Our customers seal lamp housings, circuit boards and capacitors by hand with two-part silicone, epoxy or polyurethane, and scrap too many to wrong ratios and air bubbles.
We want a floor-standing two-component sealant dispensing machine that stores, meters, mixes and lays the sealant by itself.

1. Volume is 120 a year. Direct cost should stay under €9,500.
2. One load is 100 round housings, up to 300 N in all. Each has a 49 mm body that hangs up to 50 mm below a 58 mm flange. Its rim stands 15 to 60 mm above the flange's underside. Beads are up to 40 mm across.
3. Lay beads at 200 mm/s and repeat within 0.2 mm.
4. Set any ratio from 1:1 to 10:1 by volume. Deliver up to 10 mL/s of either component, and 30 mL of it without a pause. Materials reach 20 Pa s and 1.4 kg/L.
5. Hold at least 35 L of base and 20 L of hardener, keep fillers in suspension and remove air under vacuum. Pouring height is 1.75 m at most.
6. Mixed sealant should touch only throw-away parts. The rest must flush without dismantling.
7. Floor space is 1.9 m wide by 1.45 m deep. Dry mass is 400 kg at most. The machine must roll into place and then stand firm.
8. Supply is 220 V, 50 Hz, 1.5 kW without heating, and air at 5 to 8 bar.
9. The operator needs a stop within reach. Opening the cabinet must also stop the drives, and nothing may drop when power fails.
10. The maker is a general machine builder with machining, sheet-metal, welding and finishing. Local suppliers cast, mould, extrude, forge, grind and plate, and catalogue drives and controls are easy to get.

# The design

## What 100 housings ask of the axes

Two plates hold 5 × 10 nests each, at 70 × 69 mm. With the gap between the plates, the outer nest centres are 652 × 621 mm apart. A 40 mm bead makes that 692 × 661 mm. X therefore gets 700 mm. Y gets 720 mm, which also reaches the front row. The nozzle travels from 7 to 107 mm above the plates, so it reaches every rim. Below the plates' top face, 70 mm is free for the hanging bodies.

## Main choices

| Question | Taken | Rejected, and why |
|---|---|---|
| What moves in Y | Bridge | Moving trays: 730 mm of plate + 720 mm of travel = 1,450 mm, the whole depth of the floor space, with nothing left for frame or buffers |
| Y drive | Two belts on one cross shaft | One belt at the side: the carriages on a rail are only 112 mm apart, and the rails 804 mm, so the bridge would skew |
| Axis and pump motors | Open-loop steppers | Servos: force is sufficient without them, and the cost aim decides |
| Metering | Plungers | Gear pumps: fillers wear them, and slip shifts the ratio |
| Mixing | Driven element | Static mixer: 10:1 needs a longer tube and more pressure |
| Tanks | Sunk into the cabinet, floor at 613 mm | On the 1,005 mm deck: the funnel would rise from 1,546 to 1,938 mm, too high to pour |

## A bridge that closes under the table

The uprights pass outside the table. A cross plate joins them 18 mm below its underside, so the table can rest only at front and rear. The fixture's middle bearer carries half of the 300 N, and about 73 N of it reaches the table's middle rib at the rear cross rail. A 30 × 30 × 2 mm rib (I = 29,400 mm⁴) sags there by F a²b²/3EIL = 73 × 300² × 774² / (3 × 193,000 × 29,400 × 1,074) = 0.2 mm. The middle bearer adds 5 × 150 × 742³ / (384 × 70,000 × 54,000) = 0.2 mm. Each 10 mm plate adds at most 5 × 150 × 342³ / (384 × 7,000 × 19,170) = 0.6 mm, if only the 230 mm of width left between its nests counts.

The 12 mm cross shaft is keyed to both belt pulleys and driven near its middle. At 100 N a belt, the longer half winds up by 1,592 N mm × 367 / (80,000 × 2,036) = 3.6 mrad, or 0.06 mm at the belt.

## Force needed and force available

The steppers are counted at half their holding torque. Moving masses are estimates.

| Drive | Needs | Gets |
|---|---|---|
| X | 15 kg × 2 m/s² = 30 N, plus drag | 0.95 N m × 4 × 0.93 / 15.9 mm = 222 N; rated 110 N |
| Y | 50 kg × 2 m/s² = 100 N, plus drag | 2.25 N m × 3 × 0.95 / 15.9 mm = 403 N; rated 200 N |
| Z | Under 150 N of weight | 0.95 N m × 2π × 0.9 / 10 mm = 537 N |
| Pump | 3 N/mm² × 628 mm² = 1,885 N | 2.25 N m × 2π × 0.9 / 5 mm = 2,545 N |
| Head valve | 3 N/mm² × 28.3 mm² = 85 N | 264 mm² × 0.5 N/mm² = 132 N at 5 bar |

The X gear head's bearings carry the belt pull. A Z screw with 10 mm lead runs back under load, so its motor has a power-off brake. Each pump's screw is rated at 13.5 kN and its bearing pair at 6 kN.

## Metering thick material

Each pump drives two 20 mm plungers together through 60 mm. That is 628 mm² × 60 mm = 37.7 mL a stroke, and 12.6 mL/s at 20 mm/s. The two motors' speeds set the ratio. The price of this simple drive is a pause to refill.

The tanks are vented, not pressurised, so suction losses must stay well under 1 bar. Each barrel has its own 19 mm feed hose. The loss at 20 Pa s is estimated at 0.7 bar and still has to be measured; a slower refill cuts it in proportion. The controller stops the pumps at 25 bar, and a relief valve opens at 30 bar.

## Keeping A and B apart

Each component has its own valve and passage down to the nose, and they meet only in the disposable tube. The spindle's seal sits in the nose's very tip. Solvent and purge air enter behind each closed valve through check valves.

## Tanks under vacuum

The taller 2 mm shell collapses at about 2.6 E (t/D)^2.5 / (L/D) = 2.6 × 193,000 × 0.0071^2.5 / 2.35 = 0.9 N/mm², nine times full vacuum. A 1 mm shell would manage only 1.6 times, too little for a rolled and welded one.

## Materials and processes at 120 a year

This volume doesn't repay press tools or moulds. The one special profile is the beam, which saves milling its hollows and rail rib.

| Pieces | Material | Process and what it asks |
|---|---|---|
| Frame | S235 tube, 40 × 40 × 2 | Sawn, welded, powder coated; rail seats milled after welding |
| Doors, skins, covers | DC01, 1.2 and 1.5 mm | Laser-cut and bent; corners relieved |
| Deck, table | 304, 1.5 and 2 mm | Laser-cut and bent; resists solvent |
| Beam | 6063-T6 | Extruded, sawn, drilled |
| Uprights, cross plate, saddle | 6061-T6 | Routed; an upright's dowels sit in a hole and a slot, so hole spacing can't jam them |
| Valve body | 6061-T6 | Milled and anodised |
| Valve blocks, nose | 303 | Milled; turned |
| Tanks, lids | 304 | Rolled, laser-cut, welded; flange skimmed afterwards |
| Plungers, spindle | 420 | Turned, hardened, ground |
| Pump barrels, glands | 303, brass C360 | Turned and bored |
| Fixture plates | Phenolic laminate | Routed |

Rails, ball screws, belts, motors, check valves, most controls and mixing tubes are bought.

## Leads and hoses

One cable chain follows the bridge at the right rear, and another follows the carriage behind the beam. The material hoses arch from the deck to the carriage in a 46 mm conduit, then loop over the head with slack for Z. The bridge, carriage, head, tanks and doors have their own earth leads.

## Assembly and service

Weld and coat the frame, then fit castors and feet. Install the pumps, electrics and Y drive. Lower the bridge onto its carriages and slide the table in from the front. Add the fixture, Z unit, head, chains, deck and tanks, then hang the doors and slide in the drawer. Each pump comes out alone through the rear door after four base screws and its lines are undone. Winding up the feet lowers the machine onto its castors.

## Check against the brief

| Target | Verdict |
|---|---|
| 100 housings, beads, rims | Met: 700 × 720 × 100 mm of travel |
| 300 N load | Met for strength: the middle rib, at its 15 mm hole, sees 73 × 300 × 774 / (1,074 × 1,280) = 12 N/mm², and 304 yields at about 210; bearers and plates see less. The plates' middles sag by up to about 1 mm, so nozzle heights are taught with the load in place |
| 200 mm/s | Met: axes set for 250 mm/s, and a 40 mm bead asks 200² / 20 = 2,000 mm/s², the 2 m/s² counted above |
| Repeat 0.2 mm | To be tested; a full step is 0.125 mm in X and 0.167 mm in Y |
| Ratio 1:1 to 10:1 | To be tested at the slow end |
| 30 mL without a pause | Met: 37.7 mL |
| 10 mL/s | Met at the pumps: 12.6 mL/s. **Missed** at the head for thick material |
| 35 and 20 L | Met: 41.6 and 25.2 L gross; foaming under vacuum to be tested |
| Stirring, degassing | To be tested |
| Pouring height 1.75 m | Met: 1.55 m |
| Mixed sealant only on throw-away parts | **Missed slightly**: the nose's end and the spindle's last 17 mm need wiping. A tube with its own inlet plate and drive seal would cure it but probably needs a mould: will the buyer accept wiping? |
| Flushing | To be tested |
| Floor space | Met without the guard: about 1.71 × 1.31 m, with the cable chains' loops at the left and rear but without site leads; the guard may add 0.19 m to the width and 0.14 m to the depth |
| 400 kg | To be weighed: budget 310 kg, piece estimate 355 kg, both without the guard |
| Rolls, then stands firm | To be tested on its four M16 feet, 1,380 × 1,030 mm apart. The castors' rating isn't settled: on an uneven floor two diagonally opposite ones may carry nearly all of 400 kg, so each must bear at least 200 kg |
| 1.5 kW | To be tested: all at once, supplies, stirrers and vacuum pump would take 1,560 W before losses, so the controller keeps the vacuum pump off while dispensing, when the tanks are vented anyway. That leaves 1,560 − 370 = 1,190 W, and 310 W for losses |
| Air 5 to 8 bar | Not shown at 5 bar: the head valves have 132 − 85 = 47 N left for friction, which must be measured; if it's more, they need larger cylinders |
| Stop, doors, no drop | **Missed** for the stop: it's 0.94 m to the right of the table's middle, beyond an arm's reach, so a second one must be added at the front left. The rest is to be tested; the brake must hold 150 N × 10 mm / 2π = 0.24 N m, and is rated at 1 N m |
| €9,500 | Not costed; steppers, bent sheet and catalogue parts serve it, but the parts list must be priced before release |

The fine tip tapers from 3.6 to 1.4 mm, which equals 5.8 mm of 1.4 mm bore. At 20 Pa s and 20 mL/s in total it needs 128 × 20 × 0.0058 × 0.00002 / (π × 0.0014⁴) = 246 bar. At the 25 bar stop it passes about 2 mL/s. A wider tip alone isn't enough: at 10 mL/s, about 50 mm of 3.5 mm passage in the head costs 128 × 20 × 0.05 × 0.00001 / (π × 0.0035⁴) = 27 bar. Mixing tube, tip, head valves and passages, fittings and hoses must widen together until pump to tip, mixer included, loses under 25 bar at full flow; the conduit grows with them, and so do the air cylinders if the valve rods thicken.

Two other weak spots remain. Lost motor steps go unnoticed until the next homing, and in a pump they shift the ratio; the axis and pump motors need encoders that stop the machine. The open work field has no guard against the moving bridge, so its risk must be assessed before sale. It needs a front door that stops the drives and fixed screens on its other sides, round the chains' loops and the hoses' arch too; 45 kg is left for them.

These changes aren't in the model that follows yet and hold up its release, as does the buyer's answer on wiping. Before it, the guard must also be weighed, the bridge's stop timed, the wider line tried at 20 Pa s and the power measured.

design.py (build123d, millimetres) builds the pieces and their assembly, and ends with product, the parts list, where each made piece names the folder of its shop programs. Its other words: bodies: what moves as one, the first standing still; joins: how the copies of a body hold; joints: a tree, each at 0 in the pose drawn; stops: copies that meet at the end of a range; loops: pins that close a linkage; couples: gears, screws, belts and cables; cables: drawn only; order: each copy with the way it comes from, and how far; show: about six seconds of the product at work; carries: the load of its use; yearly: how many are made in a year; spec: the ratings, loads, sizes and flows of such a product; drives: what moves each axis; tools: tool points with their payload. Part 1 of 6:

FILE: design.py
"""Two-component sealant dispensing machine: a three-axis gantry over a cabinet, two stirred tanks, two plunger pumps and a dynamic mixing head."""

import math
from collections import defaultdict
from typing import NamedTuple

from build123d import *


UP, DOWN, LEFT, RIGHT, FRONT, REAR = (0, 0, 1), (0, 0, -1), (-1, 0, 0), (1, 0, 0), (0, -1, 0), (0, 1, 0)
ORIGIN, BOTH = (0, 0, 0), (-1, 1)
LEAD_IN = 0.5
CUT = Mode.SUBTRACT


class Screws(NamedTuple):
    """One fastening: like screws, the way that their shanks point, and where their heads bear."""

    kind: str
    d: int
    length: int
    way: tuple
    seats: list


def grid(xs, ys, zs):
    """All points of these coordinates; each is one number or several."""
    xs, ys, zs = ([v] if isinstance(v, (int, float)) else v for v in (xs, ys, zs))
    return [(x, y, z) for x in xs for y in ys for z in zs]


def pair(middle, apart):
    return middle - apart / 2, middle + apart / 2


def row(middle, pitch, count):
    return [middle + pitch * (k - (count - 1) / 2) for k in range(count)]


def square(apart, z):
    return grid(pair(0, apart), pair(0, apart), z)


def polar(radius, angle, z=0):
    return radius * math.cos(math.radians(angle)), radius * math.sin(math.radians(angle)), z


# ---------------------------------------------------------------- Standard sizes
CAP, BUTTON = "Cap screw", "Button screw"  # ISO 4762, ISO 7380
PITCH = {3: 0.5, 4: 0.7, 5: 0.8, 6: 1, 8: 1.25, 10: 1.5, 12: 1.75, 16: 2}
CLEARANCE = {3: 3.4, 4: 4.5, 5: 5.5, 6: 6.6, 8: 9, 10: 11}
COUNTERBORE = {3: 6.5, 4: 8, 5: 10, 6: 11, 8: 15}
CAP_HEAD = {3: (5.5, 2.5), 4: (7, 3), 5: (8.5, 4), 6: (10, 5), 8: (13, 6)}  # diameter, key
BUTTON_HEAD = {3: (5.7, 1.65, 2), 4: (7.6, 2.2, 2.5), 5: (9.5, 2.75, 3), 6: (10.5, 3.3, 4)}  # diameter, height, key
NUT = {4: (7, 3.2), 5: (8, 4.7), 6: (10, 5.2), 8: (13, 6.8), 16: (24, 14.8)}  # ISO 4032: across flats, height
CLINCH = {3: (4.2, 6.3, 1.5), 4: (5.4, 7.9, 2), 5: (6.4, 8.7, 2)}  # self-clinching nuts: hole, body, height
RIVET_HOLE, RIVET_HEAD, RIVET_L = 6, 0.5, 10  # blind rivet nut M4, reduced head
STUD_D, STUD_L, RING_SEAT, RING_T, RING_REACH = 5, 12, 1, 0.8, 17.8  # earth stud, and the ring lug on its flange or washer
G18, G14, G12, G34 = 9.73, 13.16, 20.96, 26.44  # pipe threads, ISO 228 and ISO 7
PIPE_PITCH = {G18: 0.907, G14: 1.337, G12: 1.814, G34: 1.814}
BONDED_SEALS = {G14: (13.7, 20.6, 2), G12: (21.5, 28.6, 2.4)}  # inside, outside, thickness
BEARINGS = {"625": (5, 16, 5), "6000": (10, 26, 8), "7201": (12, 32, 10), "6002": (15, 32, 9)}  # bore, outside, width
KEYS = {10: (3, 1.8, 12), 12: (4, 2.5, 25), 14: (5, 3, 25), 15: (5, 3, 16)}  # DIN 6885 A, by shaft: side, depth of its seat, length
KEY_ROOM, TIGHT, SLIDING = 0.3, -0.02, 0.02  # over a key; reamed holes against their ISO 2338 dowels
DOWEL_SLOT_PLAY, DOWEL_SLOT_WAY = 0.04, 0.6  # the slot for the second dowel of a pair: across it and along it


class Guide(NamedTuple):
    """A profile rail with its carriage."""

    width: float
    high: float
    pitch: float
    screw: int
    sink: float
    top: float
    gap: float
    block_w: float
    block_l: float
    along: float
    across: float
    thread: int
    deep: float


GUIDE_20 = Guide(20, 17.5, 60, 5, 8.5, 30, 4.6, 44, 77.5, 36, 32, 5, 6)
GUIDE_15 = Guide(15, 15, 60, 4, 5.3, 28, 4.3, 34, 61.4, 26, 26, 4, 5)
GUIDE_MINI = Guide(15, 10, 40, 3, 4.5, 16, 4, 32, 58.8, 25, 25, 3, 4)


class Motor(NamedTuple):
    side: float
    length: float
    holes: float
    hole: float
    flange: float
    pilot: float
    shaft: float
    reach: float


FRAME_40 = Motor(40, 78, 32.5, 4.5, 5, 30, 8, 25)  # holes on a circle of 46
NEMA23 = Motor(56.4, 76, 47.14, 5.1, 5, 38.1, 8, 21)
GEARED_23 = NEMA23._replace(length=129, shaft=14, reach=32)  # with its planetary gear head
NEMA34 = Motor(86, 80, 69.6, 6.5, 10, 73, 14, 32)

BELT_PITCH, BELT_W, PULLEY_TEETH = 5, 15, 20  # HTD 5M
BELT_R = BELT_PITCH * PULLEY_TEETH / (2 * math.pi)
BELT_TURN = 360 / (BELT_PITCH * PULLEY_TEETH)  # degrees a millimetre
BELT_BACK, BELT_LAND, BELT_TOOTH = 1.17, 0.57, 1.9
PULLEY_FLANGE, PULLEY_HUB, PULLEY_HUB_D, PULLEY_L, PULLEY_MID = 2, 8, 28, 28, 18


class BallScrew(NamedTuple):
    """The screw hangs from its shoulder at z = 0; the nut's flange seats at its own z = 0."""

    d: int
    lead: int
    thread: int
    bearing: str
    journal: int
    end: int
    nut_d: int
    nut_l: int
    flange: int
    flats: int
    circle: int
    screw: int


SCREW_1210 = BallScrew(12, 10, 185, "6000", 30, 8, 24, 30, 40, 30, 32, 4)
SCREW_1605 = BallScrew(16, 5, 135, "7201", 36, 10, 28, 40, 48, 40, 38, 5)
NUT_FLANGE, DRIVE_END = 10, 15
COUPLINGS = {  # lower bore, upper bore, outside, length, set screw
    "Z": (SCREW_1210.end, NEMA23.shaft, 22, 24, 4),
    "Pump": (SCREW_1605.end, NEMA34.shaft, 30, 35, 4),
    "Mixer": (BEARINGS["625"][0], FRAME_40.shaft, 20, 20, 3),
    "Stirrer": (BEARINGS["6002"][0], 15, 34, 50, 4),
}
SET_SCREW = {3: 4, 4: 6}  # ISO 4026: length
CAP_SIDE, CAP_HOLES, CAP_T = 44, 32, 4  # the cap over a ball screw's bearings
SENSOR_D, SENSOR_L, SENSOR_NUT = 12, 40, 3.5  # M12 x 1 proximity switch
STOP_D, STOP_CORE, STOP_L = 20, 14, 38  # end stop: a polyurethane sleeve on a steel core
FITTING_H = 19  # push-in fitting G1/4 for a tube of 6
LINK, LINK_H, LINK_W, LINK_BEND = 50, 48, 50, 56  # cable chain
LINK_HOLES = grid(29, 4 - LINK_H / 2, pair(0, 18))

# ---------------------------------------------------------------- Cabinet; its origin is on the floor under the front left corner
LENGTH, DEPTH = 1500, 1150
TUBE, TUBE_WALL, TUBE_R = 40, 2, 2.5  # precision tube, EN 10305-5
BASE_Z, FRAME_TOP = 120, 695
SILL, LINTEL = BASE_Z + TUBE, FRAME_TOP - TUBE
SKIN, THIN = 1.5, 1.2
FLOOR = SILL + THIN
LONG_RAIL, SIDE_RAIL = LENGTH - 2 * TUBE, DEPTH - 2 * TUBE
SERVICE_Y = 250  # the service panel ends at a post here
LEDGE_Z, LEDGE_W = 735, 100
LEDGE_LIP = 30
WALL_Z, WALL_DEEP, WALL_R = 778, 54, 30
SPLASH_Z, SPLASH_END = 848, 880
PAD = (232, 120, 8)
FOOT_IN, FOOT_D, FOOT_WAY = 60, 100, 22  # wound up, the studs pass through the floor
CASTOR_AT, CASTOR_H, CASTOR_WHEEL = (180, 70), 102, 75
CASTOR_SCREWS = Screws(CAP, 6, 10, UP, grid(pair(0, 70), pair(0, 46), -3))
SIDES = {  # each wall's middle, with its outside toward -y
    "front": Location((LENGTH / 2, 0, 0)),
    "rear": Location((LENGTH / 2, DEPTH, 0), 180),
    "left": Location((0, DEPTH / 2, 0), -90),
    "right": Location((LENGTH, DEPTH / 2, 0), 90),
}
DOOR_GAP, DOOR_DEEP = 2, 20
LEFT_DOOR_X, LEFT_DOOR_W = -SERVICE_Y / 2, SIDE_RAIL - SERVICE_Y - 2 * DOOR_GAP
DOOR_H = LINTEL - SILL - DOOR_GAP
LONG_STATIONS, SIDE_STATIONS = pair(0, 900), pair(0, 450)  # door pegs and catches along a rail
PEG_IN, CATCH_IN, CATCH_HOLES = 11, 30, 36
PULL, PULL_Z, LONG_PULLS, SIDE_PULLS = (72, 36), 425, pair(0, 842), pair(0, 540)
BOX_AT, BOX = (0, 145, 568), (190, 124, 50)
BOX_SCREWS = Screws(CAP, 3, 8, DOWN, grid(pair(0, 160), pair(0, 94), 3))
SOCKET, PEDAL_AT, INLET_AT = (48, 30), (0, 160, 404), (0, 160, 192)

# Console and tank deck
DECK_X, DECK_Z, SLOPE_Y, SLOPE = 1080, 1005, 225, 16.5
DECK_UNDER = DECK_Z - SKIN
CONSOLE_Z = DECK_UNDER - SLOPE_Y * math.tan(math.radians(SLOPE))
CONSOLE = Location((0, 0, CONSOLE_Z), (SLOPE, 0, 0)) * Location((0, 0, SKIN))  # the sloping face
DECK_LIP = 20
DECK_EDGES = pair((DECK_X + LENGTH) / 2, LENGTH - DECK_X - 24)
DECK_SCREWS = Screws(BUTTON, 3, 8, DOWN, grid(DECK_EDGES, row(690, 420, 3), DECK_Z))
SLOPE_SCREWS = Screws(BUTTON, 3, 8, DOWN, grid(DECK_EDGES, pair(117, 180), 0))
SCREEN_AT, SCREEN_CUT = (1237, 112, 0), (192, 138)  # 7 inch panel cut-out
STOP_AT, BUTTON_X, BUTTON_ROWS, BUTTON_HOLE = (1450, 188, 0), pair(1422, 56), (130, 88, 46), 22.3  # 22 mm panel devices
BEACON_AT, CONDUIT_AT, LEADS_AT = (1185, 1100, DECK_Z), (1128, 700, DECK_Z), (1192, 693, DECK_Z)
CONDUIT_D, CONDUIT_HOLE, LEADS_HOLE = 46, 52, 36
TANK_HOLE, TANK_TRIM = 292, (306, 5)
HATCH_Y, HATCH_Z = (282, 885), (790, 968)
HATCH_SCREWS = Screws(BUTTON, 3, 8, RIGHT, grid(DECK_X - SKIN, row(sum(HATCH_Y) / 2, 290, 3), (HATCH_Z[0] + 8, HATCH_Z[1] - 8)))
DRAWER_AT, DRAWER_FRONT, DRAWER, DRAWER_PULL = (1294, 0, 706.5), (258, 116), (236, 220, 60), 56
DRAWER_OUT, RUNNER_L = 150, 262
DRAWER_STOP_SCREWS = Screws(CAP, 4, 5, UP, [(0, DRAWER[1] - 20, 0)])  # its head runs in the runner's slot
DRAWER_CATCH_SCREWS = Screws(CAP, 4, 8, DOWN, grid(pair(0, CATCH_HOLES), DRAWER[1] - THIN + CATCH_IN, 3))
POST_AT, POST, POST_H = (LENGTH, 630, 720), 42, 1140
POST_SCREWS = Screws(CAP, 6, 12, LEFT, grid(SKIN, 0, (15, 265)))
STIFFENER = (30, 12, 305)  # behind the post and each lance cup
LANCE_D, CUP_D, CUP_L, CUP_FLOOR, PIPE_WALL = 28, 32, 130, 2, 1.5
LANCE_FEET = {"A": (LENGTH + CUP_D / 2, 880, 868), "B": (LENGTH + CUP_D / 2, 585, 868)}
LANCE_LENGTHS = {"A": 1050, "B": 960}
HOSE_D, HOSE_BORE = 34, 27

# Table and fixture; their origin is the middle of the table's top
TABLE_AT, TABLE, TABLE_T, RIB = (507, DEPTH / 2, 810), (940, 1144), 2, 30
RIB_X, RIB_L = row(0, 322, 3), TABLE[1] - 10
TABLE_SCREWS = Screws(CAP, 8, 16, DOWN, grid(RIB_X[::2], pair(0, 1074), TUBE_WALL - TABLE_T - RIB))
LEAD_SLOT, LEAD_SLOT_W = (50, 138), 18  # in the table's right edge
TABLE_POST = (20, 50, WALL_Z - SKIN - FRAME_TOP)
CROSS_Y, CROSS_L = (-505, 237), 940
CROSS_SCREWS = Screws(CAP, 5, 25, DOWN, grid(RIB_X[::2], CROSS_Y, 15))
PROFILE, SLOT, SLOT_LIP, SLOT_DEEP = 20, 6.2, 1.8, 6  # 20 x 40 profile, slot 6
BEARER_X, BEARER_L, BEARER_Y = row(0, 362, 3), 880, -128
PLATE, PLATE_Y, PLATE_GAP = (370, 730, 10), -144, 2
NEST_D, NEST_PITCH, NESTS = 50, (70, 69), (5, 10)
PLATE_PIN, PLATE_PINS, PLATE_FIX = 6, pair(0, 620), BEARER_X[0] + (PLATE[0] + PLATE_GAP) / 2  # two pins and a screw in the outer bearer's slot
PLATE_SCREWS = Screws(CAP, 5, 10, DOWN, grid(PLATE_FIX, 0, PLATE[2] / 2))
PLATE_STOP = (20, 3, 14)  # an angle on each bearer, against which the plates are pushed: legs, thickness, length
PLATE_STOP_Y = PLATE_Y - (PLATE[1] + PLATE_STOP[2]) / 2
PLATE_STOP_SCREWS = Screws(BUTTON, 5, 8, RIGHT, [(-PROFILE / 2 - PLATE_STOP[1], 0, -PROFILE / 2)])

# ---------------------------------------------------------------- Bridge; its origin is the middle of the beam's face
BEAM_AT, BEAM_L, BEAM_H, BEAM_DEEP, WEB = (537, 1050, 1110), 1006, 148, 32, 10
OVERRUN = 5
X_RANGE, Y_RANGE, Z_RANGE = (-OVERRUN, 700 + OVERRUN), (-720 - OVERRUN, OVERRUN), (-45, 55)
UPRIGHT_T, UPRIGHT_FRONT, UPRIGHT_KNEE = 20, -60, -302
FOOT_Z, FOOT_Y, CROSS_T = -370, (-168, BEAM_DEEP), 20
FOOT_MID = sum(FOOT_Y) / 2
X_RAIL_L, Y_RAIL_L, DATUM = 900, 920, 3  # one rail of each axis lies against a datum so high

# Y drive
Y_RAIL_X, Y_TUBE_X, Y_BELT_X = 402, 397, 358
BED = (30, 976, 15)
BED_Y = BEAM_AT[1] + FOOT_MID + sum(Y_RANGE) / 2
Y_RUNNERS = grid(pair(0, 2 * Y_RAIL_X), pair(FOOT_MID, 112), FOOT_Z - GUIDE_20.top)
Y_RAIL_SCREWS = Screws(CAP, 5, 20, DOWN, grid(0, row(0, GUIDE_20.pitch, 15), BED[2] + GUIDE_20.high - GUIDE_20.sink))
Y_STOP_SCREWS = Screws(CAP, 8, 50, DOWN, grid(0, pair(0, Y_RANGE[1] - Y_RANGE[0] + FOOT_Y[1] - FOOT_Y[0] + STOP_D), BED[2] + STOP_L))
Y_RUNNER_SCREWS = Screws(CAP, 5, 20, DOWN, [p for x, y, _ in Y_RUNNERS for p in grid(pair(x, GUIDE_20.across), pair(y, GUIDE_20.along), FOOT_Z + 14.5)])
Y_SHAFT_Y, Y_SHAFT_Z, Y_CENTRES, Y_SHAFT_D, Y_SHAFT_L = 102, 717, 975, 12, 2 * Y_TUBE_X
LUG_T, LUG_LOW = 8, LINTEL - Y_SHAFT_Z
FLANGE_UNIT_SCREWS = Screws(CAP, 6, 12, DOWN, grid(pair(0, 48), 0, 5))
Y_TEETH, Y_DROP, Y_LUG_X = (54, 18), 131.9, -21  # 3 : 1 by a belt of 90 teeth, from a motor that hangs under the shaft
Y_REDUCTION_X = Y_LUG_X + LUG_T + NEMA34.reach - PULLEY_L + PULLEY_MID
Y_KEYS_X = (PULLEY_MID - PULLEY_L / 2 - Y_BELT_X, Y_REDUCTION_X + PULLEY_MID - PULLEY_L / 2, Y_BELT_X - PULLEY_MID + PULLEY_L / 2)
Y_MOTOR_SCREWS = Screws(CAP, 6, 16, UP, grid(pair(0, NEMA34.holes), pair(-Y_DROP, NEMA34.holes), LUG_T - NEMA34.flange))
Y_PLATE_SCREWS = Screws(CAP, 6, 16, UP, grid(pair(0, 50), -43, 0))
NIP_FROM, NIP_TO, NIP_H, NIP_T = 20, 45, 22, 20  # the block that fills the belt's way into each wheel
NIP_SCREWS = Screws(CAP, 4, 25, DOWN, grid(35, pair(0, 11), NIP_T))
IDLER_BOLTS, IDLER_SLIDE = (-62, -14), 8
CLAMP_SOLID, CLAMP_TOP, CLAMP_L = 17, 23, 60
Y_CLAMP_SCREWS = Screws(CAP, 4, 25, DOWN, [p for s in BOTH for p in grid(s * (Y_BELT_X - 12.5), pair(FOOT_MID, 12), FOOT_Z + 15.5)])
Y_SENSOR_Z = 746

# Beam and X drive
END_Z, RAIL_Z, X_RAIL_X = 39, 41, -17
BEAM_SCREWS = {s: Screws(CAP, 6, 25, (-s, 0, 0), grid(s * (BEAM_L / 2 + 13), (8, 24), pair(0, 2 * END_Z))) for s in BOTH}
FOOT_SCREWS = {s: Screws(CAP, 8, 30, (-s, 0, 0), grid(s * (BEAM_L / 2 + 11), row(FOOT_MID, 52, 4), FOOT_Z + CROSS_T / 2)) for s in BOTH}
END_DOWEL, END_SLOT_DEEP = (5, 16), 9
BEAM_DOWELS = {s: grid(s * BEAM_L / 2, BEAM_DEEP / 2, pair(0, 2 * END_Z)) for s in BOTH}
FOOT_DOWELS = {s: grid(s * BEAM_L / 2, pair(FOOT_MID, 104), FOOT_Z + CROSS_T / 2) for s in BOTH}
X_RAIL_SCREWS = Screws(CAP, 4, 20, REAR, grid(row(X_RAIL_X, GUIDE_15.pitch, 15), GUIDE_15.sink - GUIDE_15.high, pair(0, 2 * RAIL_Z)))
X_IDLER_X, X_CENTRES, X_BELT_Y = -475, 945, -11
X_MOTOR_X = X_IDLER_X + X_CENTRES
X_MOTOR_SCREWS = Screws(CAP, 4, 12, FRONT, grid(pair(X_MOTOR_X, NEMA23.holes), WEB + NEMA23.flange, pair(0, NEMA23.holes)))
HEAD_X, SADDLE = 157, (132, 140, 12)
X_HOME = HEAD_X - BEAM_AT[0]
X_STOP_SCREWS = Screws(CAP, 8, 50, REAR, grid((X_HOME + X_RANGE[0] - (SADDLE[0] + STOP_D) / 2, X_HOME + X_RANGE[1] + (SADDLE[0] + STOP_D) / 2), -STOP_L, 62))
X_SENSORS = grid((-448, 468), -26, -65)
LIP_Z, STRIP_H = 57, 74
LAMP_L = 540
COVER_SCREWS = Screws(BUTTON, 4, 8, DOWN, grid(pair(0, 840), WEB / 2, BEAM_H / 2 + SKIN))
COVER_MID_SCREWS = COVER_SCREWS._replace(seats=grid(pair(0, LAMP_L + 20), WEB / 2, BEAM_H / 2 + SKIN))
STRIP_SCREWS = Screws(BUTTON, 4, 8, REAR, grid(pair(0, BEAM_L + UPRIGHT_T), UPRIGHT_FRONT - SKIN, pair(0, 34)))
LAMP_SCREWS = Screws(BUTTON, 4, 10, UP, grid(pair(0, LAMP_L + 20), WEB / 2, -BEAM_H / 2 - SKIN - 2))
X_CHAIN_AT, X_CHAIN = (-115, 75, -50), [180] * 8 + [168, 142, 130, 82, 77, 65, 55, 50, 48, 47]
Y_CHAIN_AT, Y_CHAIN = (1010, 785, WALL_Z + SKIN + LINK_H / 2), [0] * 9 + [35, 80, 120, 126, 128, 130]
X_CHAIN_RISE, Y_CHAIN_RISE = (sum(LINK * math.sin(math.radians(a)) for a in chain) for chain in (X_CHAIN, Y_CHAIN))
X_CHAIN_RUN, Y_CHAIN_RUN = (sum(LINK * math.cos(math.radians(a)) for a in chain) for chain in (X_CHAIN, Y_CHAIN))
X_TRAY_SCREWS = Screws(BUTTON, 4, 8, FRONT, grid(row(-287, 180, 3), BEAM_DEEP + SKIN, -END_Z))
HOOK_T = 2
Y_HOOK_SCREWS = Screws(BUTTON, 4, 8, FRONT, grid(pair(467, 22), BEAM_DEEP + HOOK_T, -END_Z))
Y_TRAY_SCREWS = Screws(BUTTON, 4, 8, LEFT, grid(TABLE[0] / 2 + SKIN, row(360, 180, 3), -14))
X_FIXED_SCREWS = Screws(BUTTON, 3, 8, DOWN, grid(X_CHAIN_AT[0] + LINK - LINK_HOLES[0][0], pair(X_CHAIN_AT[1], 18), X_CHAIN_AT[2] + LINK_HOLES[0][1]))
Y_FIXED_SCREWS = Screws(BUTTON, 3, 8, DOWN, grid(pair(Y_CHAIN_AT[0] - TABLE_AT[0], 18), Y_CHAIN_AT[1] - LINK + LINK_HOLES[0][0] - TABLE_AT[1], Y_CHAIN_AT[2] + LINK_HOLES[0][1] - TABLE_AT[2]))
Y_HOOK_Z = Y_CHAIN_AT[2] + Y_CHAIN_RISE - LINK_H / 2 - BEAM_AT[2]
Y_MOVING_SCREWS = Screws(BUTTON, 3, 8, DOWN, grid(pair(Y_CHAIN_AT[0] - BEAM_AT[0], 18), Y_CHAIN_AT[1] + Y_CHAIN_RUN - LINK_HOLES[0][0] - BEAM_AT[1], Y_HOOK_Z + 4))

# ---------------------------------------------------------------- Carriage and Z unit; their origin is on the beam's face, behind the head
CARRIAGE_AT = (HEAD_X, BEAM_AT[1], BEAM_AT[2])
SADDLE_Y, FLAG_X = -GUIDE_15.top - SADDLE[2], 146
X_RUNNERS = grid(pair(0, 68), 0, pair(0, 2 * RAIL_Z))
X_RUNNER_SCREWS = Screws(CAP, 4, 12, REAR, [p for x, _, z in X_RUNNERS for p in grid(pair(x, GUIDE_15.along), SADDLE_Y + 4.5, pair(z, GUIDE_15.across))])
X_CLAMP_SCREWS = Screws(CAP, 4, 16, REAR, grid(pair(0, 24), SADDLE_Y + 4.5, 6.5))
SPACER_Z, SPACER_T = 47, 12
Z_BACK, Z_FACE, Z_W, Z_LOW, Z_TOP = -75, -87, 100, -74, 266
Z_BASE_SCREWS = Screws(CAP, 5, 50, REAR, grid(pair(0, 86), Z_FACE + 6, pair(0, 2 * SPACER_Z)))
SPACER_DOWEL, SPACER_DOWELS = (5, 50), grid(pair(0, 64), SADDLE_Y, pair(0, 2 * SPACER_Z))  # from the saddle through its spacers into the Z base
SPACER_PLAY = 0.3  # of a spacer on its dowels
Z_RAIL_X, Z_RAIL_L, SLIDE_Z, SLIDE = 30, 160, 90, (95, 50, 70)
Z_RAIL_Z = SLIDE_Z + sum(Z_RANGE) / 2
SMALL_DOWEL = (3, 10)
Z_DATUMS = grid(-Z_RAIL_X - (GUIDE_MINI.width + SMALL_DOWEL[0]) / 2, Z_FACE, pair(Z_RAIL_Z, 120))
SLIDE_BACK = Z_FACE - GUIDE_MINI.top
SLIDE_FRONT, SLIDE_NOSE, SLIDE_STEP = SLIDE_BACK - SLIDE[1], 76, 7
Z_SCREW_Y, Z_BLOCK_Z, SEAT_LIP = -122, 205, 4
Z_SHOULDER, Z_MOTOR_Z = Z_BLOCK_Z + SEAT_LIP, Z_TOP + 10
Z_RAIL_SCREWS = Screws(CAP, 3, 12, REAR, grid(pair(0, 2 * Z_RAIL_X), Z_FACE + GUIDE_MINI.sink - GUIDE_MINI.high, row(Z_RAIL_Z, GUIDE_MINI.pitch, 4)))
Z_RUNNER_SCREWS = Screws(CAP, 3, 20, REAR, [p for s in BOTH for p in grid(pair(s * Z_RAIL_X, GUIDE_MINI.across), SLIDE_BACK - 16.5, pair(SLIDE_Z, GUIDE_MINI.along))])
Z_STOP_SCREWS = Screws(CAP, 8, 50, REAR, grid(Z_RAIL_X + 4, Z_FACE - STOP_L, pair(Z_RAIL_Z, Z_RANGE[1] - Z_RANGE[0] + SLIDE[2] + STOP_D)))
Z_NUT_SCREWS = Screws(CAP, 4, 20, DOWN, [(x, Z_SCREW_Y + y, z) for x, y, z in square(SCREW_1210.circle / math.sqrt(2), SLIDE_Z + SLIDE[2] / 2 + NUT_FLANGE)])
Z_BLOCK_SCREWS = Screws(CAP, 5, 16, FRONT, grid(pair(0, 48), Z_BACK - 6, Z_BLOCK_Z + 10))
Z_CAP_SCREWS = Screws(CAP, 4, 12, DOWN, grid(pair(0, CAP_HOLES), pair(Z_SCREW_Y, CAP_HOLES), Z_SHOULDER + 16 + CAP_T))
Z_PLATE_SCREWS = Screws(CAP, 5, 20, DOWN, grid(pair(0, 80), (Z_BACK + Z_FACE) / 2, Z_MOTOR_Z))
Z_MOTOR_SCREWS = Screws(CAP, 4, 12, DOWN, grid(pair(0, NEMA23.holes), pair(Z_SCREW_Y, NEMA23.holes), Z_MOTOR_Z + NEMA23.flange))
Z_SENSOR = (0, SLIDE_BACK + 2, 178)
Z_COVER_Y = -150
Z_COVER_SCREWS = {s: Screws(BUTTON, 4, 8, (-s, 0, 0), grid(s * (Z_W / 2 + SKIN), (Z_BACK + Z_FACE) / 2, (-20, 235))) for s in BOTH}
MAST_X, MAST_Y, MAST_LOW, MAST_T, MAST_TAB = (-54, 52), 10, 90, 2, 14
MAST_TOP = X_CHAIN_AT[2] + X_CHAIN_RISE - LINK_H / 2
MAST_SCREWS = Screws(CAP, 5, 10, FRONT, grid(pair(0, 88), Z_BACK + MAST_T, MAST_LOW + 22))
X_MOVING_SCREWS = Screws(BUTTON, 3, 8, DOWN, grid(X_CHAIN_AT[0] + X_CHAIN_RUN + LINK_HOLES[0][0] - X_HOME, pair(X_CHAIN_AT[1], 18), MAST_TOP + 4))
HOLDER_AT = (34, MAST_Y - 32, 236)
HOLDER_SCREWS = Screws(CAP, 4, 8, REAR, grid(HOLDER_AT[0], MAST_Y - 4, pair(HOLDER_AT[2], 76)))

# ---------------------------------------------------------------- Mixing head; its origin is on the mixer's axis, under the valve body
HEAD_AT, NOZZLE = (HEAD_X, 815, 1165), -233
PLATE_BACK = CARRIAGE_AT[1] + SLIDE_FRONT - HEAD_AT[1]
PLATE_FACE, HEAD_PLATE_W, HEAD_PLATE_Z = PLATE_BACK - 10, 86, (-193, -99, 365)
HEAD_SLOTS, HEAD_HOLES = 62, row(-24.5, 21, 8)
HEAD_SCREWS = Screws(CAP, 5, 20, REAR, grid(pair(0, HEAD_SLOTS), PLATE_FACE, pair(CARRIAGE_AT[2] + SLIDE_Z - HEAD_AT[2], 48)))
BODY, BODY_H, VEE, VEE_FACE = 44, 64, 30, 40
VEE_AT = (BODY / 2 + VEE_FACE / 2 * math.sin(math.radians(VEE)), 0, 24)
VALVES = {s: Location((s * VEE_AT[0], 0, VEE_AT[2]), (0, s * (90 - VEE), 0)) for s in BOTH}  # z runs out along each valve
MOUNT_SCREWS = Screws(CAP, 5, 50, REAR, grid(0, BODY / 2 + 8, HEAD_HOLES[5::2]))
BODY_SCREWS = Screws(CAP, 5, 55, REAR, grid(pair(0, 26), -BODY / 2, 46))
PORT_X, PORT_D, POCKET_D = 6.6, 3.5, 8
FLUSH_PORTS = {s: (valve * Location((0, -BODY / 2, -9))).position for s, valve in VALVES.items()}  # behind each valve's seal
VALVE, VALVE_L, GLAND_L, CYLINDER_L, VALVE_HOLES, VALVE_STROKE, VALVE_ROD = 36, 40, 12, 45, 25.5, 8, 6
VALVE_SEAL, BACKUP_T, FACE_RING, FACE_GROOVE = (VALVE_ROD, 12, 4), 1.5, (16, 1.5), (2, 1.15)
VALVE_SCREWS = Screws(CAP, 4, 45, DOWN, [(s * VALVE_HOLES / 2, s * VALVE_HOLES / 2, VALVE_L - 4.5) for s in BOTH])
CYLINDER_SCREWS = Screws(CAP, 4, 65, DOWN, [(s * VALVE_HOLES / 2, -s * VALVE_HOLES / 2, VALVE_L + GLAND_L + CYLINDER_L) for s in BOTH])
LANTERN_H, SPINDLE_D, SPINDLE_END = 42, BEARINGS["625"][0], -41
SPINDLE_SEAL, SPINDLE_BUSH, SPINDLE_RELIEF = (SPINDLE_D, 8, 3), 10, 12
SPINDLE_SEATS = {BEARINGS["625"][1]: (0, 5), SPINDLE_BUSH: (16, 26), SPINDLE_SEAL[1]: (26, 29)}  # bearing, bush and second seal, from the top
MIXER_Z = BODY_H + LANTERN_H
MIXER_SCREWS = Screws(CAP, 4, 55, DOWN, square(FRAME_40.holes, MIXER_Z + FRAME_40.flange))
NOSE_D, NOSE_END, TIP_D, TIP_END, BELL_END, SLEEVE_END = 22, -20, 18.4, -24, -30, -182
NOSE_RING, NOSE_RING_SEAT, NOSE_DOWELS, WEEP = (4, 1), (6.1, 0.8), grid(pair(0, 30), 0, 0), (2.5, -60, -3.2)  # the weep hole: size, angle, height
NOSE_RELIEF, SLEEVE_D, SLEEVE_BORE, SLEEVE_THREAD = (19.6, 3), 26, 13.5, 16
NOSE_SCREWS = Screws(CAP, 4, 12, UP, grid(0, pair(0, 34), -6))
TONGUE = (2, 15, 3)  # on the spindle: thickness, length, length of its point
CLIP_Z, FLUSH_TEE_AT, FLUSH_TEE_ARM = 315, (0, -15, 219), 18
CLIP_SCREWS = Screws(CAP, 5, 35, REAR, grid(0, PLATE_FACE - 28, CLIP_Z))

# ---------------------------------------------------------------- Tanks; their origin is the middle of the lid's top
TANKS = {"A": (1290, 880, 1300), "B": (1290, 505, 1035)}  # 40 and 25 litres
TANK_D, TANK_WALL, LID_D, LID_T, FLANGE_T = 280, 2, 340, 12, 11.5
TANK_FLOOR, TANK_FLOOR_T, TANK_FOOT, CRADLE_W, CRADLE_T = 613, 5, 20, 200, 3
TANK_SCREWS = Screws(CAP, 8, 16, UP, grid(pair(0, 200), pair(0, 140), -TANK_FLOOR_T - TANK_FOOT - CRADLE_T))
CRADLE_Z = TANK_FLOOR + TANK_SCREWS.seats[0][2]
FOOT_STUD, CLEVIS_T, CLEVIS_PIN = 20, 3, 10
SWING_EYE, SWING_L, SWING_THREAD = (20, 12), 55, 26  # swing bolt DIN 444 M10, whose eye takes a pin of 10: the eye's outside and width, length, thread
CLAMP_R, CLAMP_ANGLES, PIVOT_Z = 160, (45, 135, 225, 315), -42
LID_SEAL_D, LID_CORD, LID_GROOVE = 292, 4, (5.4, 3.2)
LID_PORTS = {  # radius, angle, and the way that the fitting faces
    "A": {"suction": (105, 270, -40), "funnel": (122, 335, 185), "gauge": (108, 238, -35), "vacuum": (108, 190, 230), "probe": (118, 80, 0)},
    "B": {"suction": (105, 270, -40), "funnel": (122, 0, -40), "gauge": (108, 140, -45), "vacuum": (108, 222, 135), "probe": (118, 80, 0)},
}
PORT_SIZES = {"suction": G34, "funnel": G34, "gauge": G14, "vacuum": G14, "probe": G14}
BALL_VALVE_L, SMALL_VALVE_L, ELBOW_H, BARB_L, ELBOW_TURN = 58, 40, 47, 85, {"A": -20, "B": 0}
FUNNEL_D, FUNNEL_CONE, FUNNEL_H, FUNNEL_T, FUNNEL_HOLE, NECK_D, NECK_L = 212, 60, 112, 1, 24, 36, 24
FUNNEL_Z, FUNNEL_RIM, OFFSET, OFFSET_ANGLE = {"A": 134, "B": 286}, 5, 50, -60
STAND_H, STAND_T, GEAR, GEAR_H, GEAR_HOLES, GEAR_MOTOR_H = 55, 8, 104, 88, 85, 255
POST_D, POST_THREAD, HOUSING_D, SPACER_D = 18, 18, 46, 19
POST_SEAT, HOUSING_SEAT, SEAT_PLAY = 1.5, 2, 0.1  # the recesses in which the lid locates them
GEAR_SCREWS = Screws(CAP, 8, 110, DOWN, square(GEAR_HOLES, STAND_H + STAND_T + GEAR_H))
STIRRER_D, STIRRER_TOP, STIRRER_CLEAR, JOURNAL_Z, SLEEVE_L = 16, 24, 17, -100, 42
STIRRER_SEAL, GUARD_D, GUARD_L = (STIRRER_D, 28, 7), 40, 59.5
COUPLING_Z, STIRRER_KEY_Z = 2, 13
HUB, HUB_H, BLADE, CROSS_PIN = 30, 40, (82, 36, 3), 5
RETURN_L, STRAINER_L, FORK_L, FORK_PITCH, FORK_TURN = 45, 80, 70, 36, {"A": 0, "B": 90}  # under each tank
FEED_BORE, FEED_D, FEED_FERRULE = 19, 26, 35  # the hoses from there to the pump

# ---------------------------------------------------------------- Metering pumps; their origin is under the screw
# Both plungers of a pump stroke together: up to 12.6 mL/s, in shots of 37 mL with a pause to refill. The ratio is that of the two pumps' speeds.
# They refill at that rate with up to 20 Pa s, which loses 0.7 bar on the way from the tank. The PLC stops both pumps at 25 bar, and the relief valves open at 30.
PUMPS = {"A": (1060, 940, FLOOR), "B": (810, 940, FLOOR)}  # side by side behind the rear door
PUMP_L, PUMP_BASE, PUMP_STROKE, SPIGOT, RELIEF_BAR = 210, 15, 60, 3, 30
PLUNGER_D, PLUNGER_L, PLUNGER_X, PUMP_SEAL = 20, 87, pair(0, 90), (20, 28, 5)
BARREL_Z, BARREL_BORE, BARREL_FLOOR, END_THREAD = PUMP_BASE - SPIGOT, 25, 13, 17
BARREL_D, BARREL_H, PUMP_GLAND, PUMP_PLAY = 50, 90, 12, 0.05
PUMP_PORTS = {-1: (G12, 24, 20, 32), 1: (G14, 73, 22, 24)}  # inlet and outlet: thread, height, the flat's distance from the axis, its length
COLUMN_D, BUSH_D, COLUMN_X, CROSSHEAD_T, RING_H = 16, 22, pair(0, 170), 25, 16
CROSSHEAD_Z = BARREL_Z + BARREL_H + PUMP_GLAND + PUMP_STROKE / 2
PUMP_TOP = CROSSHEAD_Z + PUMP_STROKE / 2 + CROSSHEAD_T + RING_H
PUMP_TOP_T, PUMP_SPACER, PUMP_PLATE_T = SEAT_LIP + 2 * BEARINGS[SCREW_1605.bearing][2], 60, 8
PUMP_MOTOR_Z = PUMP_TOP + PUMP_TOP_T + PUMP_SPACER + PUMP_PLATE_T
PUMP_SCREWS = Screws(CAP, 5, 20, DOWN, grid(pair(0, 170), pair(0, 108), PUMP_BASE))
BARREL_SCREWS = Screws(CAP, 6, 12, UP, grid(pair(0, 35), 0, -5))
GLAND_SCREWS = Screws(CAP, 4, 16, DOWN, square(27.5, BARREL_H + PUMP_GLAND - 4.5))
COLUMN_FOOT_SCREWS = Screws(CAP, 8, 16, UP, grid(COLUMN_X, 0, 8))
COLUMN_TOP_SCREWS = Screws(CAP, 8, 25, DOWN, grid(COLUMN_X, 0, PUMP_TOP + PUMP_TOP_T - 8.5))
PLUNGER_SCREWS = Screws(CAP, 8, 30, DOWN, grid(PLUNGER_X, 0, CROSSHEAD_T - 8.5))
PUMP_NUT_SCREWS = Screws(CAP, 5, 20, DOWN, square(SCREW_1605.circle / math.sqrt(2), CROSSHEAD_T + NUT_FLANGE))
PUMP_CAP_SCREWS = Screws(CAP, 4, 12, DOWN, square(CAP_HOLES, PUMP_TOP + PUMP_TOP_T + CAP_T))
PUMP_MOTOR_SCREWS = Screws(CAP, 6, 90, DOWN, square(NEMA34.holes, PUMP_MOTOR_Z + NEMA34.flange))
PUMP_SENSOR = (64, 20, PUMP_TOP - RING_H + 2)
BAND_Z, BAND_L = 40.5, 20  # the heaters round pump A's barrels
CHECK_L, INLET_L, FERRULE_L, TEE_RUN, RELIEF_PORT, TRANSMITTER_L = 36, 75, 85, 35, (15, 0, 18), 55

# ---------------------------------------------------------------- Electrics, vacuum and air
PANEL_AT, PANEL_W, PANEL_LIP = (BEAM_AT[0], 330, FLOOR), 876, 58  # the middle of the mounting plate's foot; x along it, y up, z toward the door
PANEL_H = LINTEL - RIVET_HEAD - FLOOR
PANEL_TOP_SCREWS = Screws(CAP, 4, 12, REAR, grid(pair(0, 2 * Y_TUBE_X), PANEL_H - SKIN, PANEL_LIP - 10))
PANEL_FOOT_SCREWS = Screws(CAP, 5, 10, FRONT, grid(pair(0, 856), SKIN, PANEL_LIP - 10))
EAR = 3
UNITS = {  # width, height, depth, places on the plate
    "Stepper driver": (36, 118, 76, grid(row(-260, 56, 5), 205, 0)),
    "Mixer driver": (36, 96, 62, [(-92, 205, 0)]),
    "Solid-state relay": (45, 58, 30, grid(pair(20, 70), 205, 0)),
}
SUPPLIES = {"Motor supply": (225, 124, 41, [(315, 205, 0)]), "Logic supply": (215, 115, 30, [(315, 75, 0)])}
SUPPLY_HOLES = grid(pair(0, 150), pair(0, 50), 0)  # M4, 4 deep at most
SUPPLY_SCREWS = Screws(CAP, 4, 5, UP, [(x + u, y + v, -SKIN) for *_, ((x, y, _),) in SUPPLIES.values() for u, v, _ in SUPPLY_HOLES])
UNIT_SCREWS = Screws(CAP, 3, 8, DOWN, [(x, y + s * (h / 2 + 5), EAR) for _, h, _, at in UNITS.values() for x, y, _ in at for s in BOTH])
DIN_AT, DIN_L = (-120, 405, 0), 590  # top-hat rail, EN 60715 35 x 7.5
DIN_SCREWS = Screws(BUTTON, 3, 8, DOWN, grid(row(DIN_AT[0], 280, 3), DIN_AT[1], 1))
DIN_UNITS = {  # width, height, depth, places on the rail
    "PLC": (130, 90, 75, [-345]),
    "Motion controller": (120, 90, 60, [-215]),
    "Safety relay": (45, 100, 90, [-128]),
    "Contactor": (45, 78, 82, pair(-56, 48)),
    "Terminal row": (160, 50, 42, [80]),
}
DUCT_L, DUCTS = 620, grid(-110, (312, 95), 0)
DUCT_SCREWS = Screws(BUTTON, 3, 8, DOWN, [p for x, y, _ in DUCTS for p in grid(pair(x, DUCT_L - 60), y, 1.5)])
BOARD_AT, BOARD, BOARD_HOLES, STANDOFF = (290, 395), (110, 70, 1.6), (100, 60), 8
CHANNEL_PITCH, EDGE_ROW = 12, 27
BOARD_SCREWS = Screws(CAP, 3, 6, DOWN, grid(pair(BOARD_AT[0], BOARD_HOLES[0]), pair(BOARD_AT[1], BOARD_HOLES[1]), STANDOFF - SKIN + BOARD[2]))
REGULATOR_AT, MANIFOLD_AT = (125, 175, -SKIN), (-120, 50, -SKIN)
AIR_SCREWS = Screws(CAP, 3, 8, UP, [p for at, wide in ((REGULATOR_AT, 70), (MANIFOLD_AT, 120)) for p in grid(pair(at[0], wide), at[1], -SKIN - EAR)])
PANEL_WAY = (245, 318, 0)
FAN_AT, FAN, FAN_HOLES = (330, 170, FLOOR), 120, 105
FAN_SCREWS = Screws(CAP, 4, 8, DOWN, square(FAN_HOLES, 4))
VACUUM_AT, SOLVENT_AT = (300, 860, FLOOR), (500, 1030, FLOOR)
VACUUM_SCREWS = Screws(CAP, 5, 16, DOWN, grid(pair(0, 200), pair(0, 150), 10))
VACUUM_PORTS, TRAP_H, EXHAUST = grid((-100, -45), 0, 174), 80, (-70, 85, 100)
SOLVENT_SCREWS = Screws(CAP, 5, 10, DOWN, grid(pair(0, 150), 0, 4))
SOLVENT_PORTS = grid(pair(0, 70), 0, 254)  # air in, solvent out
FLOOR_NUTS = [(f.d, at[0] + x, at[1] + y) for at, f in ((FAN_AT, FAN_SCREWS), (VACUUM_AT, VACUUM_SCREWS), (SOLVENT_AT, SOLVENT_SCREWS)) for x, y, _ in f.seats]
FLOOR_NUTS += [(PUMP_SCREWS.d, at[0] + x, at[1] + y) for at in PUMPS.values() for x, y, _ in PUMP_SCREWS.seats]
FLOOR_NUTS += [(PANEL_FOOT_SCREWS.d, PANEL_AT[0] + x, PANEL_AT[1] - z) for x, _, z in PANEL_FOOT_SCREWS.seats]
DOOR_EARTHS = {"front": 350, "rear": 350, "left": -300, "right": -300}  # earth studs, along each wall
DOOR_STUDS = {side: wall * Location((DOOR_EARTHS[side], PEG_IN, SILL + THIN)) for side, wall in SIDES.items()}
FLOOR_STUDS = {"frame": Location((1020, 240, FLOOR), -90), **{side: wall * Location((DOOR_EARTHS[side], 70, FLOOR), 90) for side, wall in SIDES.items()}}
DECK_STUD = Location((1180, 300, DECK_UNDER), (180, 0, 0))
TANK_STUDS = {side: Location((x - 30, y + 125 * s, TANK_FLOOR - TANK_FLOOR_T), (180, 0, 0)) for s, (side, (x, y, _)) in zip(BOTH, TANKS.items())}
EARTH_SCREW = Screws(CAP, 5, 10, DOWN, [(0, 0, RING_SEAT + RING_T)])  # into aluminium, on a spot that is masked from anodising
BEAM_EARTH, Z_EARTH = Location(Plane((380, BEAM_DEEP, -END_Z), RIGHT, REAR)), Location(Plane((0, Z_BACK, 148), LEFT, REAR))
HEAD_EARTH, PUMP_EARTH = Location(Plane((BODY / 2, 55, 28), UP, RIGHT)), Location((0, 48, PUMP_BASE), 90)
AIR_INLET = (300, 1060, FLOOR)


# ---------------------------------------------------------------- Features
def block(x0, x1, y0, y1, z0, z1, mode=Mode.ADD):
    with Locations(((x0 + x1) / 2, (y0 + y1) / 2, (z0 + z1) / 2)):
        Box(abs(x1 - x0), abs(y1 - y0), abs(z1 - z0), mode=mode)


def boss(points, way, d, length, mode=Mode.ADD):
    """A cylinder from each point, that way."""
    with Locations(*[Plane(p, z_dir=way) for p in (points if isinstance(points, list) else [points])]):
        Cylinder(d / 2, length, align=(Align.CENTER, Align.CENTER, Align.MIN), mode=mode)


def bore(points, way, d, depth):
    boss(points, way, d, depth, CUT)


def drilled(point, way, d, depth):
    """A blind hole that ends in the drill's point."""
    bore(point, way, d, depth)
    with Locations(Plane(point, z_dir=way).offset(depth)):
        Cone(d / 2, 0, 0.3 * d, align=(Align.CENTER, Align.CENTER, Align.MIN), mode=CUT)


def seat(points, way, d, depth):
    """A fitting bore with a lead-in."""
    bore(points, way, d, depth)
    with Locations(*[Plane(p, z_dir=way) for p in (points if isinstance(points, list) else [points])]):
        Cone(d / 2 + LEAD_IN, d / 2, LEAD_IN, align=(Align.CENTER, Align.CENTER, Align.MIN), mode=CUT)


def hexagon(point, way, flats, length, mode=Mode.ADD):
    with BuildSketch(Plane(point, z_dir=way), mode=Mode.PRIVATE) as outline:
        RegularPolygon(flats / 2, 6, major_radius=False)
    extrude(outline.sketch, amount=length, dir=way, mode=mode)


def along(points, way, distance):
    return [tuple(Vector(p) + Vector(way) * distance) for p in points]


def clear(*fastenings, sink=0):
    """Clearance holes for these screws, and counterbores as far as sink behind their seats."""
    for f in fastenings:
        bore(f.seats, f.way, CLEARANCE[f.d], f.length)
        if sink:
            bore(along(f.seats, f.way, -sink), f.way, COUNTERBORE[f.d], sink)


def tap(*fastenings):
    """Tapped holes for these screws, two pitches deeper than their tips."""
    for f in fastenings:
        bore(f.seats, f.way, f.d, f.length + 2 * PITCH[f.d])


def clinch(*fastenings):
    """Holes for these screws' self-clinching nuts."""
    for f in fastenings:
        bore(f.seats, f.way, CLINCH[f.d][0], f.length)


def ring_groove(z, middle, width, depth):
    """For an O-ring, in a face that looks down."""
    with BuildSketch(Plane.XY.offset(z), mode=Mode.PRIVATE) as groove:
        Circle((middle + width) / 2)
        Circle((middle - width) / 2, mode=CUT)
    extrude(groove.sketch, amount=depth, dir=UP, mode=CUT)


def dowel_holes(points, way, dowel, fit, depth=None):
    """Half a dowel deep, unless given, with room under its end."""
    bore(points, way, dowel[0] + fit, (depth or dowel[1] / 2) + 1.5)


def dowel_slot(first, second, way, dowel, depth):
    """For the second dowel of a pair. It points at the first, so it clocks the piece and leaves their distance free."""
    line = (Vector(second) - Vector(first)).normalized()
    slot(*[Vector(second) + line * end for end in pair(0, DOWEL_SLOT_WAY)], way, dowel[0] + DOWEL_SLOT_PLAY, depth)


def key_top(shaft):
    side, depth, _ = KEYS[shaft]
    return shaft / 2 - depth + side


def keyseat(shaft, z, mode=CUT):
    """On the -y side of a shaft about z; added, it is the key."""
    side, _, length = KEYS[shaft]
    slot(*grid(0, side - key_top(shaft), pair(z, length - side)), FRONT, side, side, mode)


def keyway(shaft, low, high):
    """On the -y side of a hub's bore."""
    block(*pair(0, KEYS[shaft][0] + 0.02), 0, -key_top(shaft) - KEY_ROOM, low, high, CUT)


def hub_middles(length):
    """Where a coupling's set screws sit."""
    return 0.2 * length, 0.8 * length


def outline(points, plane=Plane.XY, radius=0, corners=None):
    """A polygon; radius rounds all its corners, or those listed."""
    with BuildSketch(plane, mode=Mode.PRIVATE) as sketch:
        turning = sum(a[0] * b[1] - a[1] * b[0] for a, b in zip(points, [*points[1:], points[0]]))
        Polygon(*(points if turning > 0 else points[::-1]), align=None)
        if radius:
            chosen = [Vector(points[k]) for k in corners or range(len(points))]
            fillet([v for v in sketch.vertices() if any((Vector(v) - p).length < 1e-4 for p in chosen)], radius)
    return sketch.sketch


def turn(*profile):
    """Revolves (diameter, z) points about z."""
    revolve(outline([(d / 2, z) for d, z in profile], Plane.XZ), Axis.Z)


def slot(a, b, way, width, depth, mode=CUT):
    """A round-ended slot from a to b, cut that way."""
    a, b = Vector(a), Vector(b)
    with BuildSketch(Plane((a + b) / 2, x_dir=b - a, z_dir=way), mode=Mode.PRIVATE) as sketch:
        SlotCenterToCenter((b - a).length, width)
    extrude(sketch.sketch, amount=depth, dir=way, mode=mode)


def window(plane, width, height, depth, radius=2, mode=CUT):
    with BuildSketch(plane, mode=Mode.PRIVATE) as sketch:
        RectangleRounded(width, height, radius)
    extrude(sketch.sketch, amount=depth, dir=plane.z_dir, mode=mode)


def facing(point, way):
    """A plane through the point that looks that way, with its x level."""
    return Plane(point, x_dir=REAR if abs(way[0]) == 1 else RIGHT, z_dir=way)

def strip(path, t, plane, radius=None):
    """The section of a bent sheet: one face follows the path, and the metal lies to its left. The inner radius is the thickness, unless given."""
    path, radius = [Vector(p) for p in path], radius or t
    runs = [(b - a).normalized() for a, b in zip(path, path[1:])]
    lefts = [Vector(-r.Y, r.X) for r in runs]
    other = [p + (m + n) * (t / (1 + m.dot(n))) for p, m, n in zip(path, [lefts[0], *lefts], [*lefts, lefts[-1]])]
    with BuildSketch(plane, mode=Mode.PRIVATE) as sketch:
        Polygon(*path, *other[::-1], align=None)
        for k in range(1, len(path) - 1):
            inner, outer = (other[k], path[k]) if runs[k - 1].cross(runs[k]).Z > 0 else (path[k], other[k])
            fillet(sketch.vertices().sort_by_distance(inner)[0], radius)
            fillet(sketch.vertices().sort_by_distance(outer)[0], radius + t)
    return sketch.sketch


def flange(a, b, back, rise, height, t, relief=0):
    """Folds a leg up from a sheet's edge. a to b: the outer corner; back: the way along the sheet; rise: the way along the leg; relief: how far the edge is set back past each end."""
    a, b, back = Vector(a), Vector(b), Vector(back)
    way, length = (b - a).normalized(), (b - a).length
    plane = Plane(a, x_dir=back, z_dir=back.cross(Vector(rise)))
    extrude(outline([(-t, -t), (2 * t, -t), (2 * t, 2 * t), (-t, 2 * t)], plane).moved(Location(-way * relief)), amount=length + 2 * relief, dir=way, mode=CUT)
    extrude(strip([(0, height), (0, 0), (3 * t, 0)], t, plane), amount=length, dir=way)


def moved(f, place):
    """The same screws, seen from another origin."""
    turn_only = Location((0, 0, 0), place.orientation)
    return f._replace(seats=[tuple((place * Location(p)).position) for p in f.seats], way=tuple((turn_only * Location(f.way)).position))


def box_tube(side, wall, length):
    """Along y, about the origin."""
    with BuildSketch(Plane.XZ, mode=Mode.PRIVATE) as section:
        RectangleRounded(side, side, TUBE_R)
        RectangleRounded(side - 2 * wall, side - 2 * wall, TUBE_R - wall, mode=CUT)
    extrude(section.sketch, amount=length / 2, both=True)


# ---------------------------------------------------------------- Frame and skins
def make_tube(length):
    with BuildPart() as tube:
        box_tube(TUBE, TUBE_WALL, length)
    return tube.part


def make_frame_rail(length, stations):
    """Its -x side is the cabinet's outside; the drilled face takes the rivet nuts of door pegs in a sill and of door catches in a lintel."""
    with BuildPart() as rail:
        box_tube(TUBE, TUBE_WALL, length)
        bore(grid(PEG_IN - TUBE / 2, stations, TUBE / 2), DOWN, RIVET_HOLE, 2 * TUBE_WALL)
        bore([p for y in stations for p in grid(CATCH_IN - TUBE / 2, pair(y, CATCH_HOLES), TUBE / 2)], DOWN, RIVET_HOLE, 2 * TUBE_WALL)
    return rail.part


def make_bed_tube(inner):
    """inner: the side toward the belt. The other wall lets the idler's nuts and their socket in."""
    bolts = grid(0, [Y_SHAFT_Y + Y_CENTRES + y - DEPTH / 2 for y in IDLER_BOLTS], 0)
    with BuildPart() as tube:
        box_tube(TUBE, TUBE_WALL, SIDE_RAIL)
        bore(bolts, inner, CLEARANCE[6], TUBE)
        bore(bolts, against(inner), 16, TUBE)
        bore((0, PANEL_AT[1] - PANEL_TOP_SCREWS.seats[0][2] - DEPTH / 2, -TUBE / 2), UP, RIVET_HOLE, 2 * TUBE_WALL)
    return tube.part


def make_foot_pad():
    with BuildPart() as pad:
        extrude(outline([(0, 0), (PAD[0], 0), (PAD[0], PAD[1]), (0, PAD[1])], radius=4), amount=PAD[2] / 2, both=True)
        with Locations((FOOT_IN, FOOT_IN)):
            Hole(8)
        with Locations(*[(CASTOR_AT[0] + x, CASTOR_AT[1] + y) for x, y, _ in CASTOR_SCREWS.seats]):
            Hole(CASTOR_SCREWS.d / 2)
    return pad.part


def make_floor():
    edge = DOOR_DEEP + 1
    with BuildPart() as floor:
        block(edge, LENGTH - edge, edge, DEPTH - edge, 0, THIN)
        with Locations(*grid((TUBE / 2, LENGTH - TUBE / 2), (TUBE / 2, DEPTH - TUBE / 2), 0), (TUBE / 2, SERVICE_Y + TUBE / 2, 0)):
            Box(TUBE + 2, TUBE + 2, 4 * THIN, mode=CUT)
        for d, x, y in FLOOR_NUTS:
            bore((x, y, 0), UP, CLINCH[d][0], THIN)
        bore([stud.position - Vector(0, 0, SILL) for stud in FLOOR_STUDS.values()], DOWN, STUD_D, THIN)
        for y in row(0, 12, 9):  # the fan's guard
            half = math.sqrt((FAN / 2 - 6) ** 2 - y * y)
            slot((FAN_AT[0] - half, FAN_AT[1] + y, 0), (FAN_AT[0] + half, FAN_AT[1] + y, 0), UP, 7, THIN)
        bore((*AIR_INLET[:2], 0), UP, LEADS_HOLE, THIN)
        bore(grid((FOOT_IN, LENGTH - FOOT_IN), (FOOT_IN, DEPTH - FOOT_IN), 0), UP, FOOT_WAY, THIN)
    return floor.part


def make_service_panel():
    with BuildPart() as panel:
        block(0, SKIN, TUBE, SERVICE_Y, SILL, LINTEL)
        clinch(moved(BOX_SCREWS, Location(facing(BOX_AT, LEFT))))
        bore(BOX_AT, RIGHT, 30, SKIN)
        for at in (PEDAL_AT, INLET_AT):
            window(facing(at, RIGHT), *SOCKET, SKIN)
    return panel.part


def make_front_fascia():
    with BuildPart() as fascia:
        shape = [(0, FRAME_TOP), (LENGTH, FRAME_TOP), (LENGTH, CONSOLE_Z), (DECK_X, CONSOLE_Z), (DECK_X, WALL_Z), (0, WALL_Z)]
        extrude(outline(shape, Plane.XZ, WALL_R, [5]), amount=SKIN, dir=REAR)
        window(facing((DRAWER_AT[0], 0, DRAWER_AT[2] + DRAWER_FRONT[1] / 2 - 4), REAR), DRAWER_FRONT[0] + 3, DRAWER_FRONT[1] + 3, SKIN)
    return fascia.part


def make_rear_fascia():
    left = TABLE_AT[0] - TABLE[0] / 2
    with BuildPart() as fascia:
        shape = [(0, FRAME_TOP), (LENGTH, FRAME_TOP), (LENGTH, DECK_UNDER), (DECK_X, DECK_UNDER), (DECK_X, WALL_Z), (SPLASH_END, WALL_Z), (SPLASH_END, SPLASH_Z), (left, SPLASH_Z), (left, LEDGE_Z), (0, LEDGE_Z)]
        extrude(outline(shape, Plane.XZ, 5, [6, 7]), amount=SKIN, dir=FRONT)
    return fascia.part
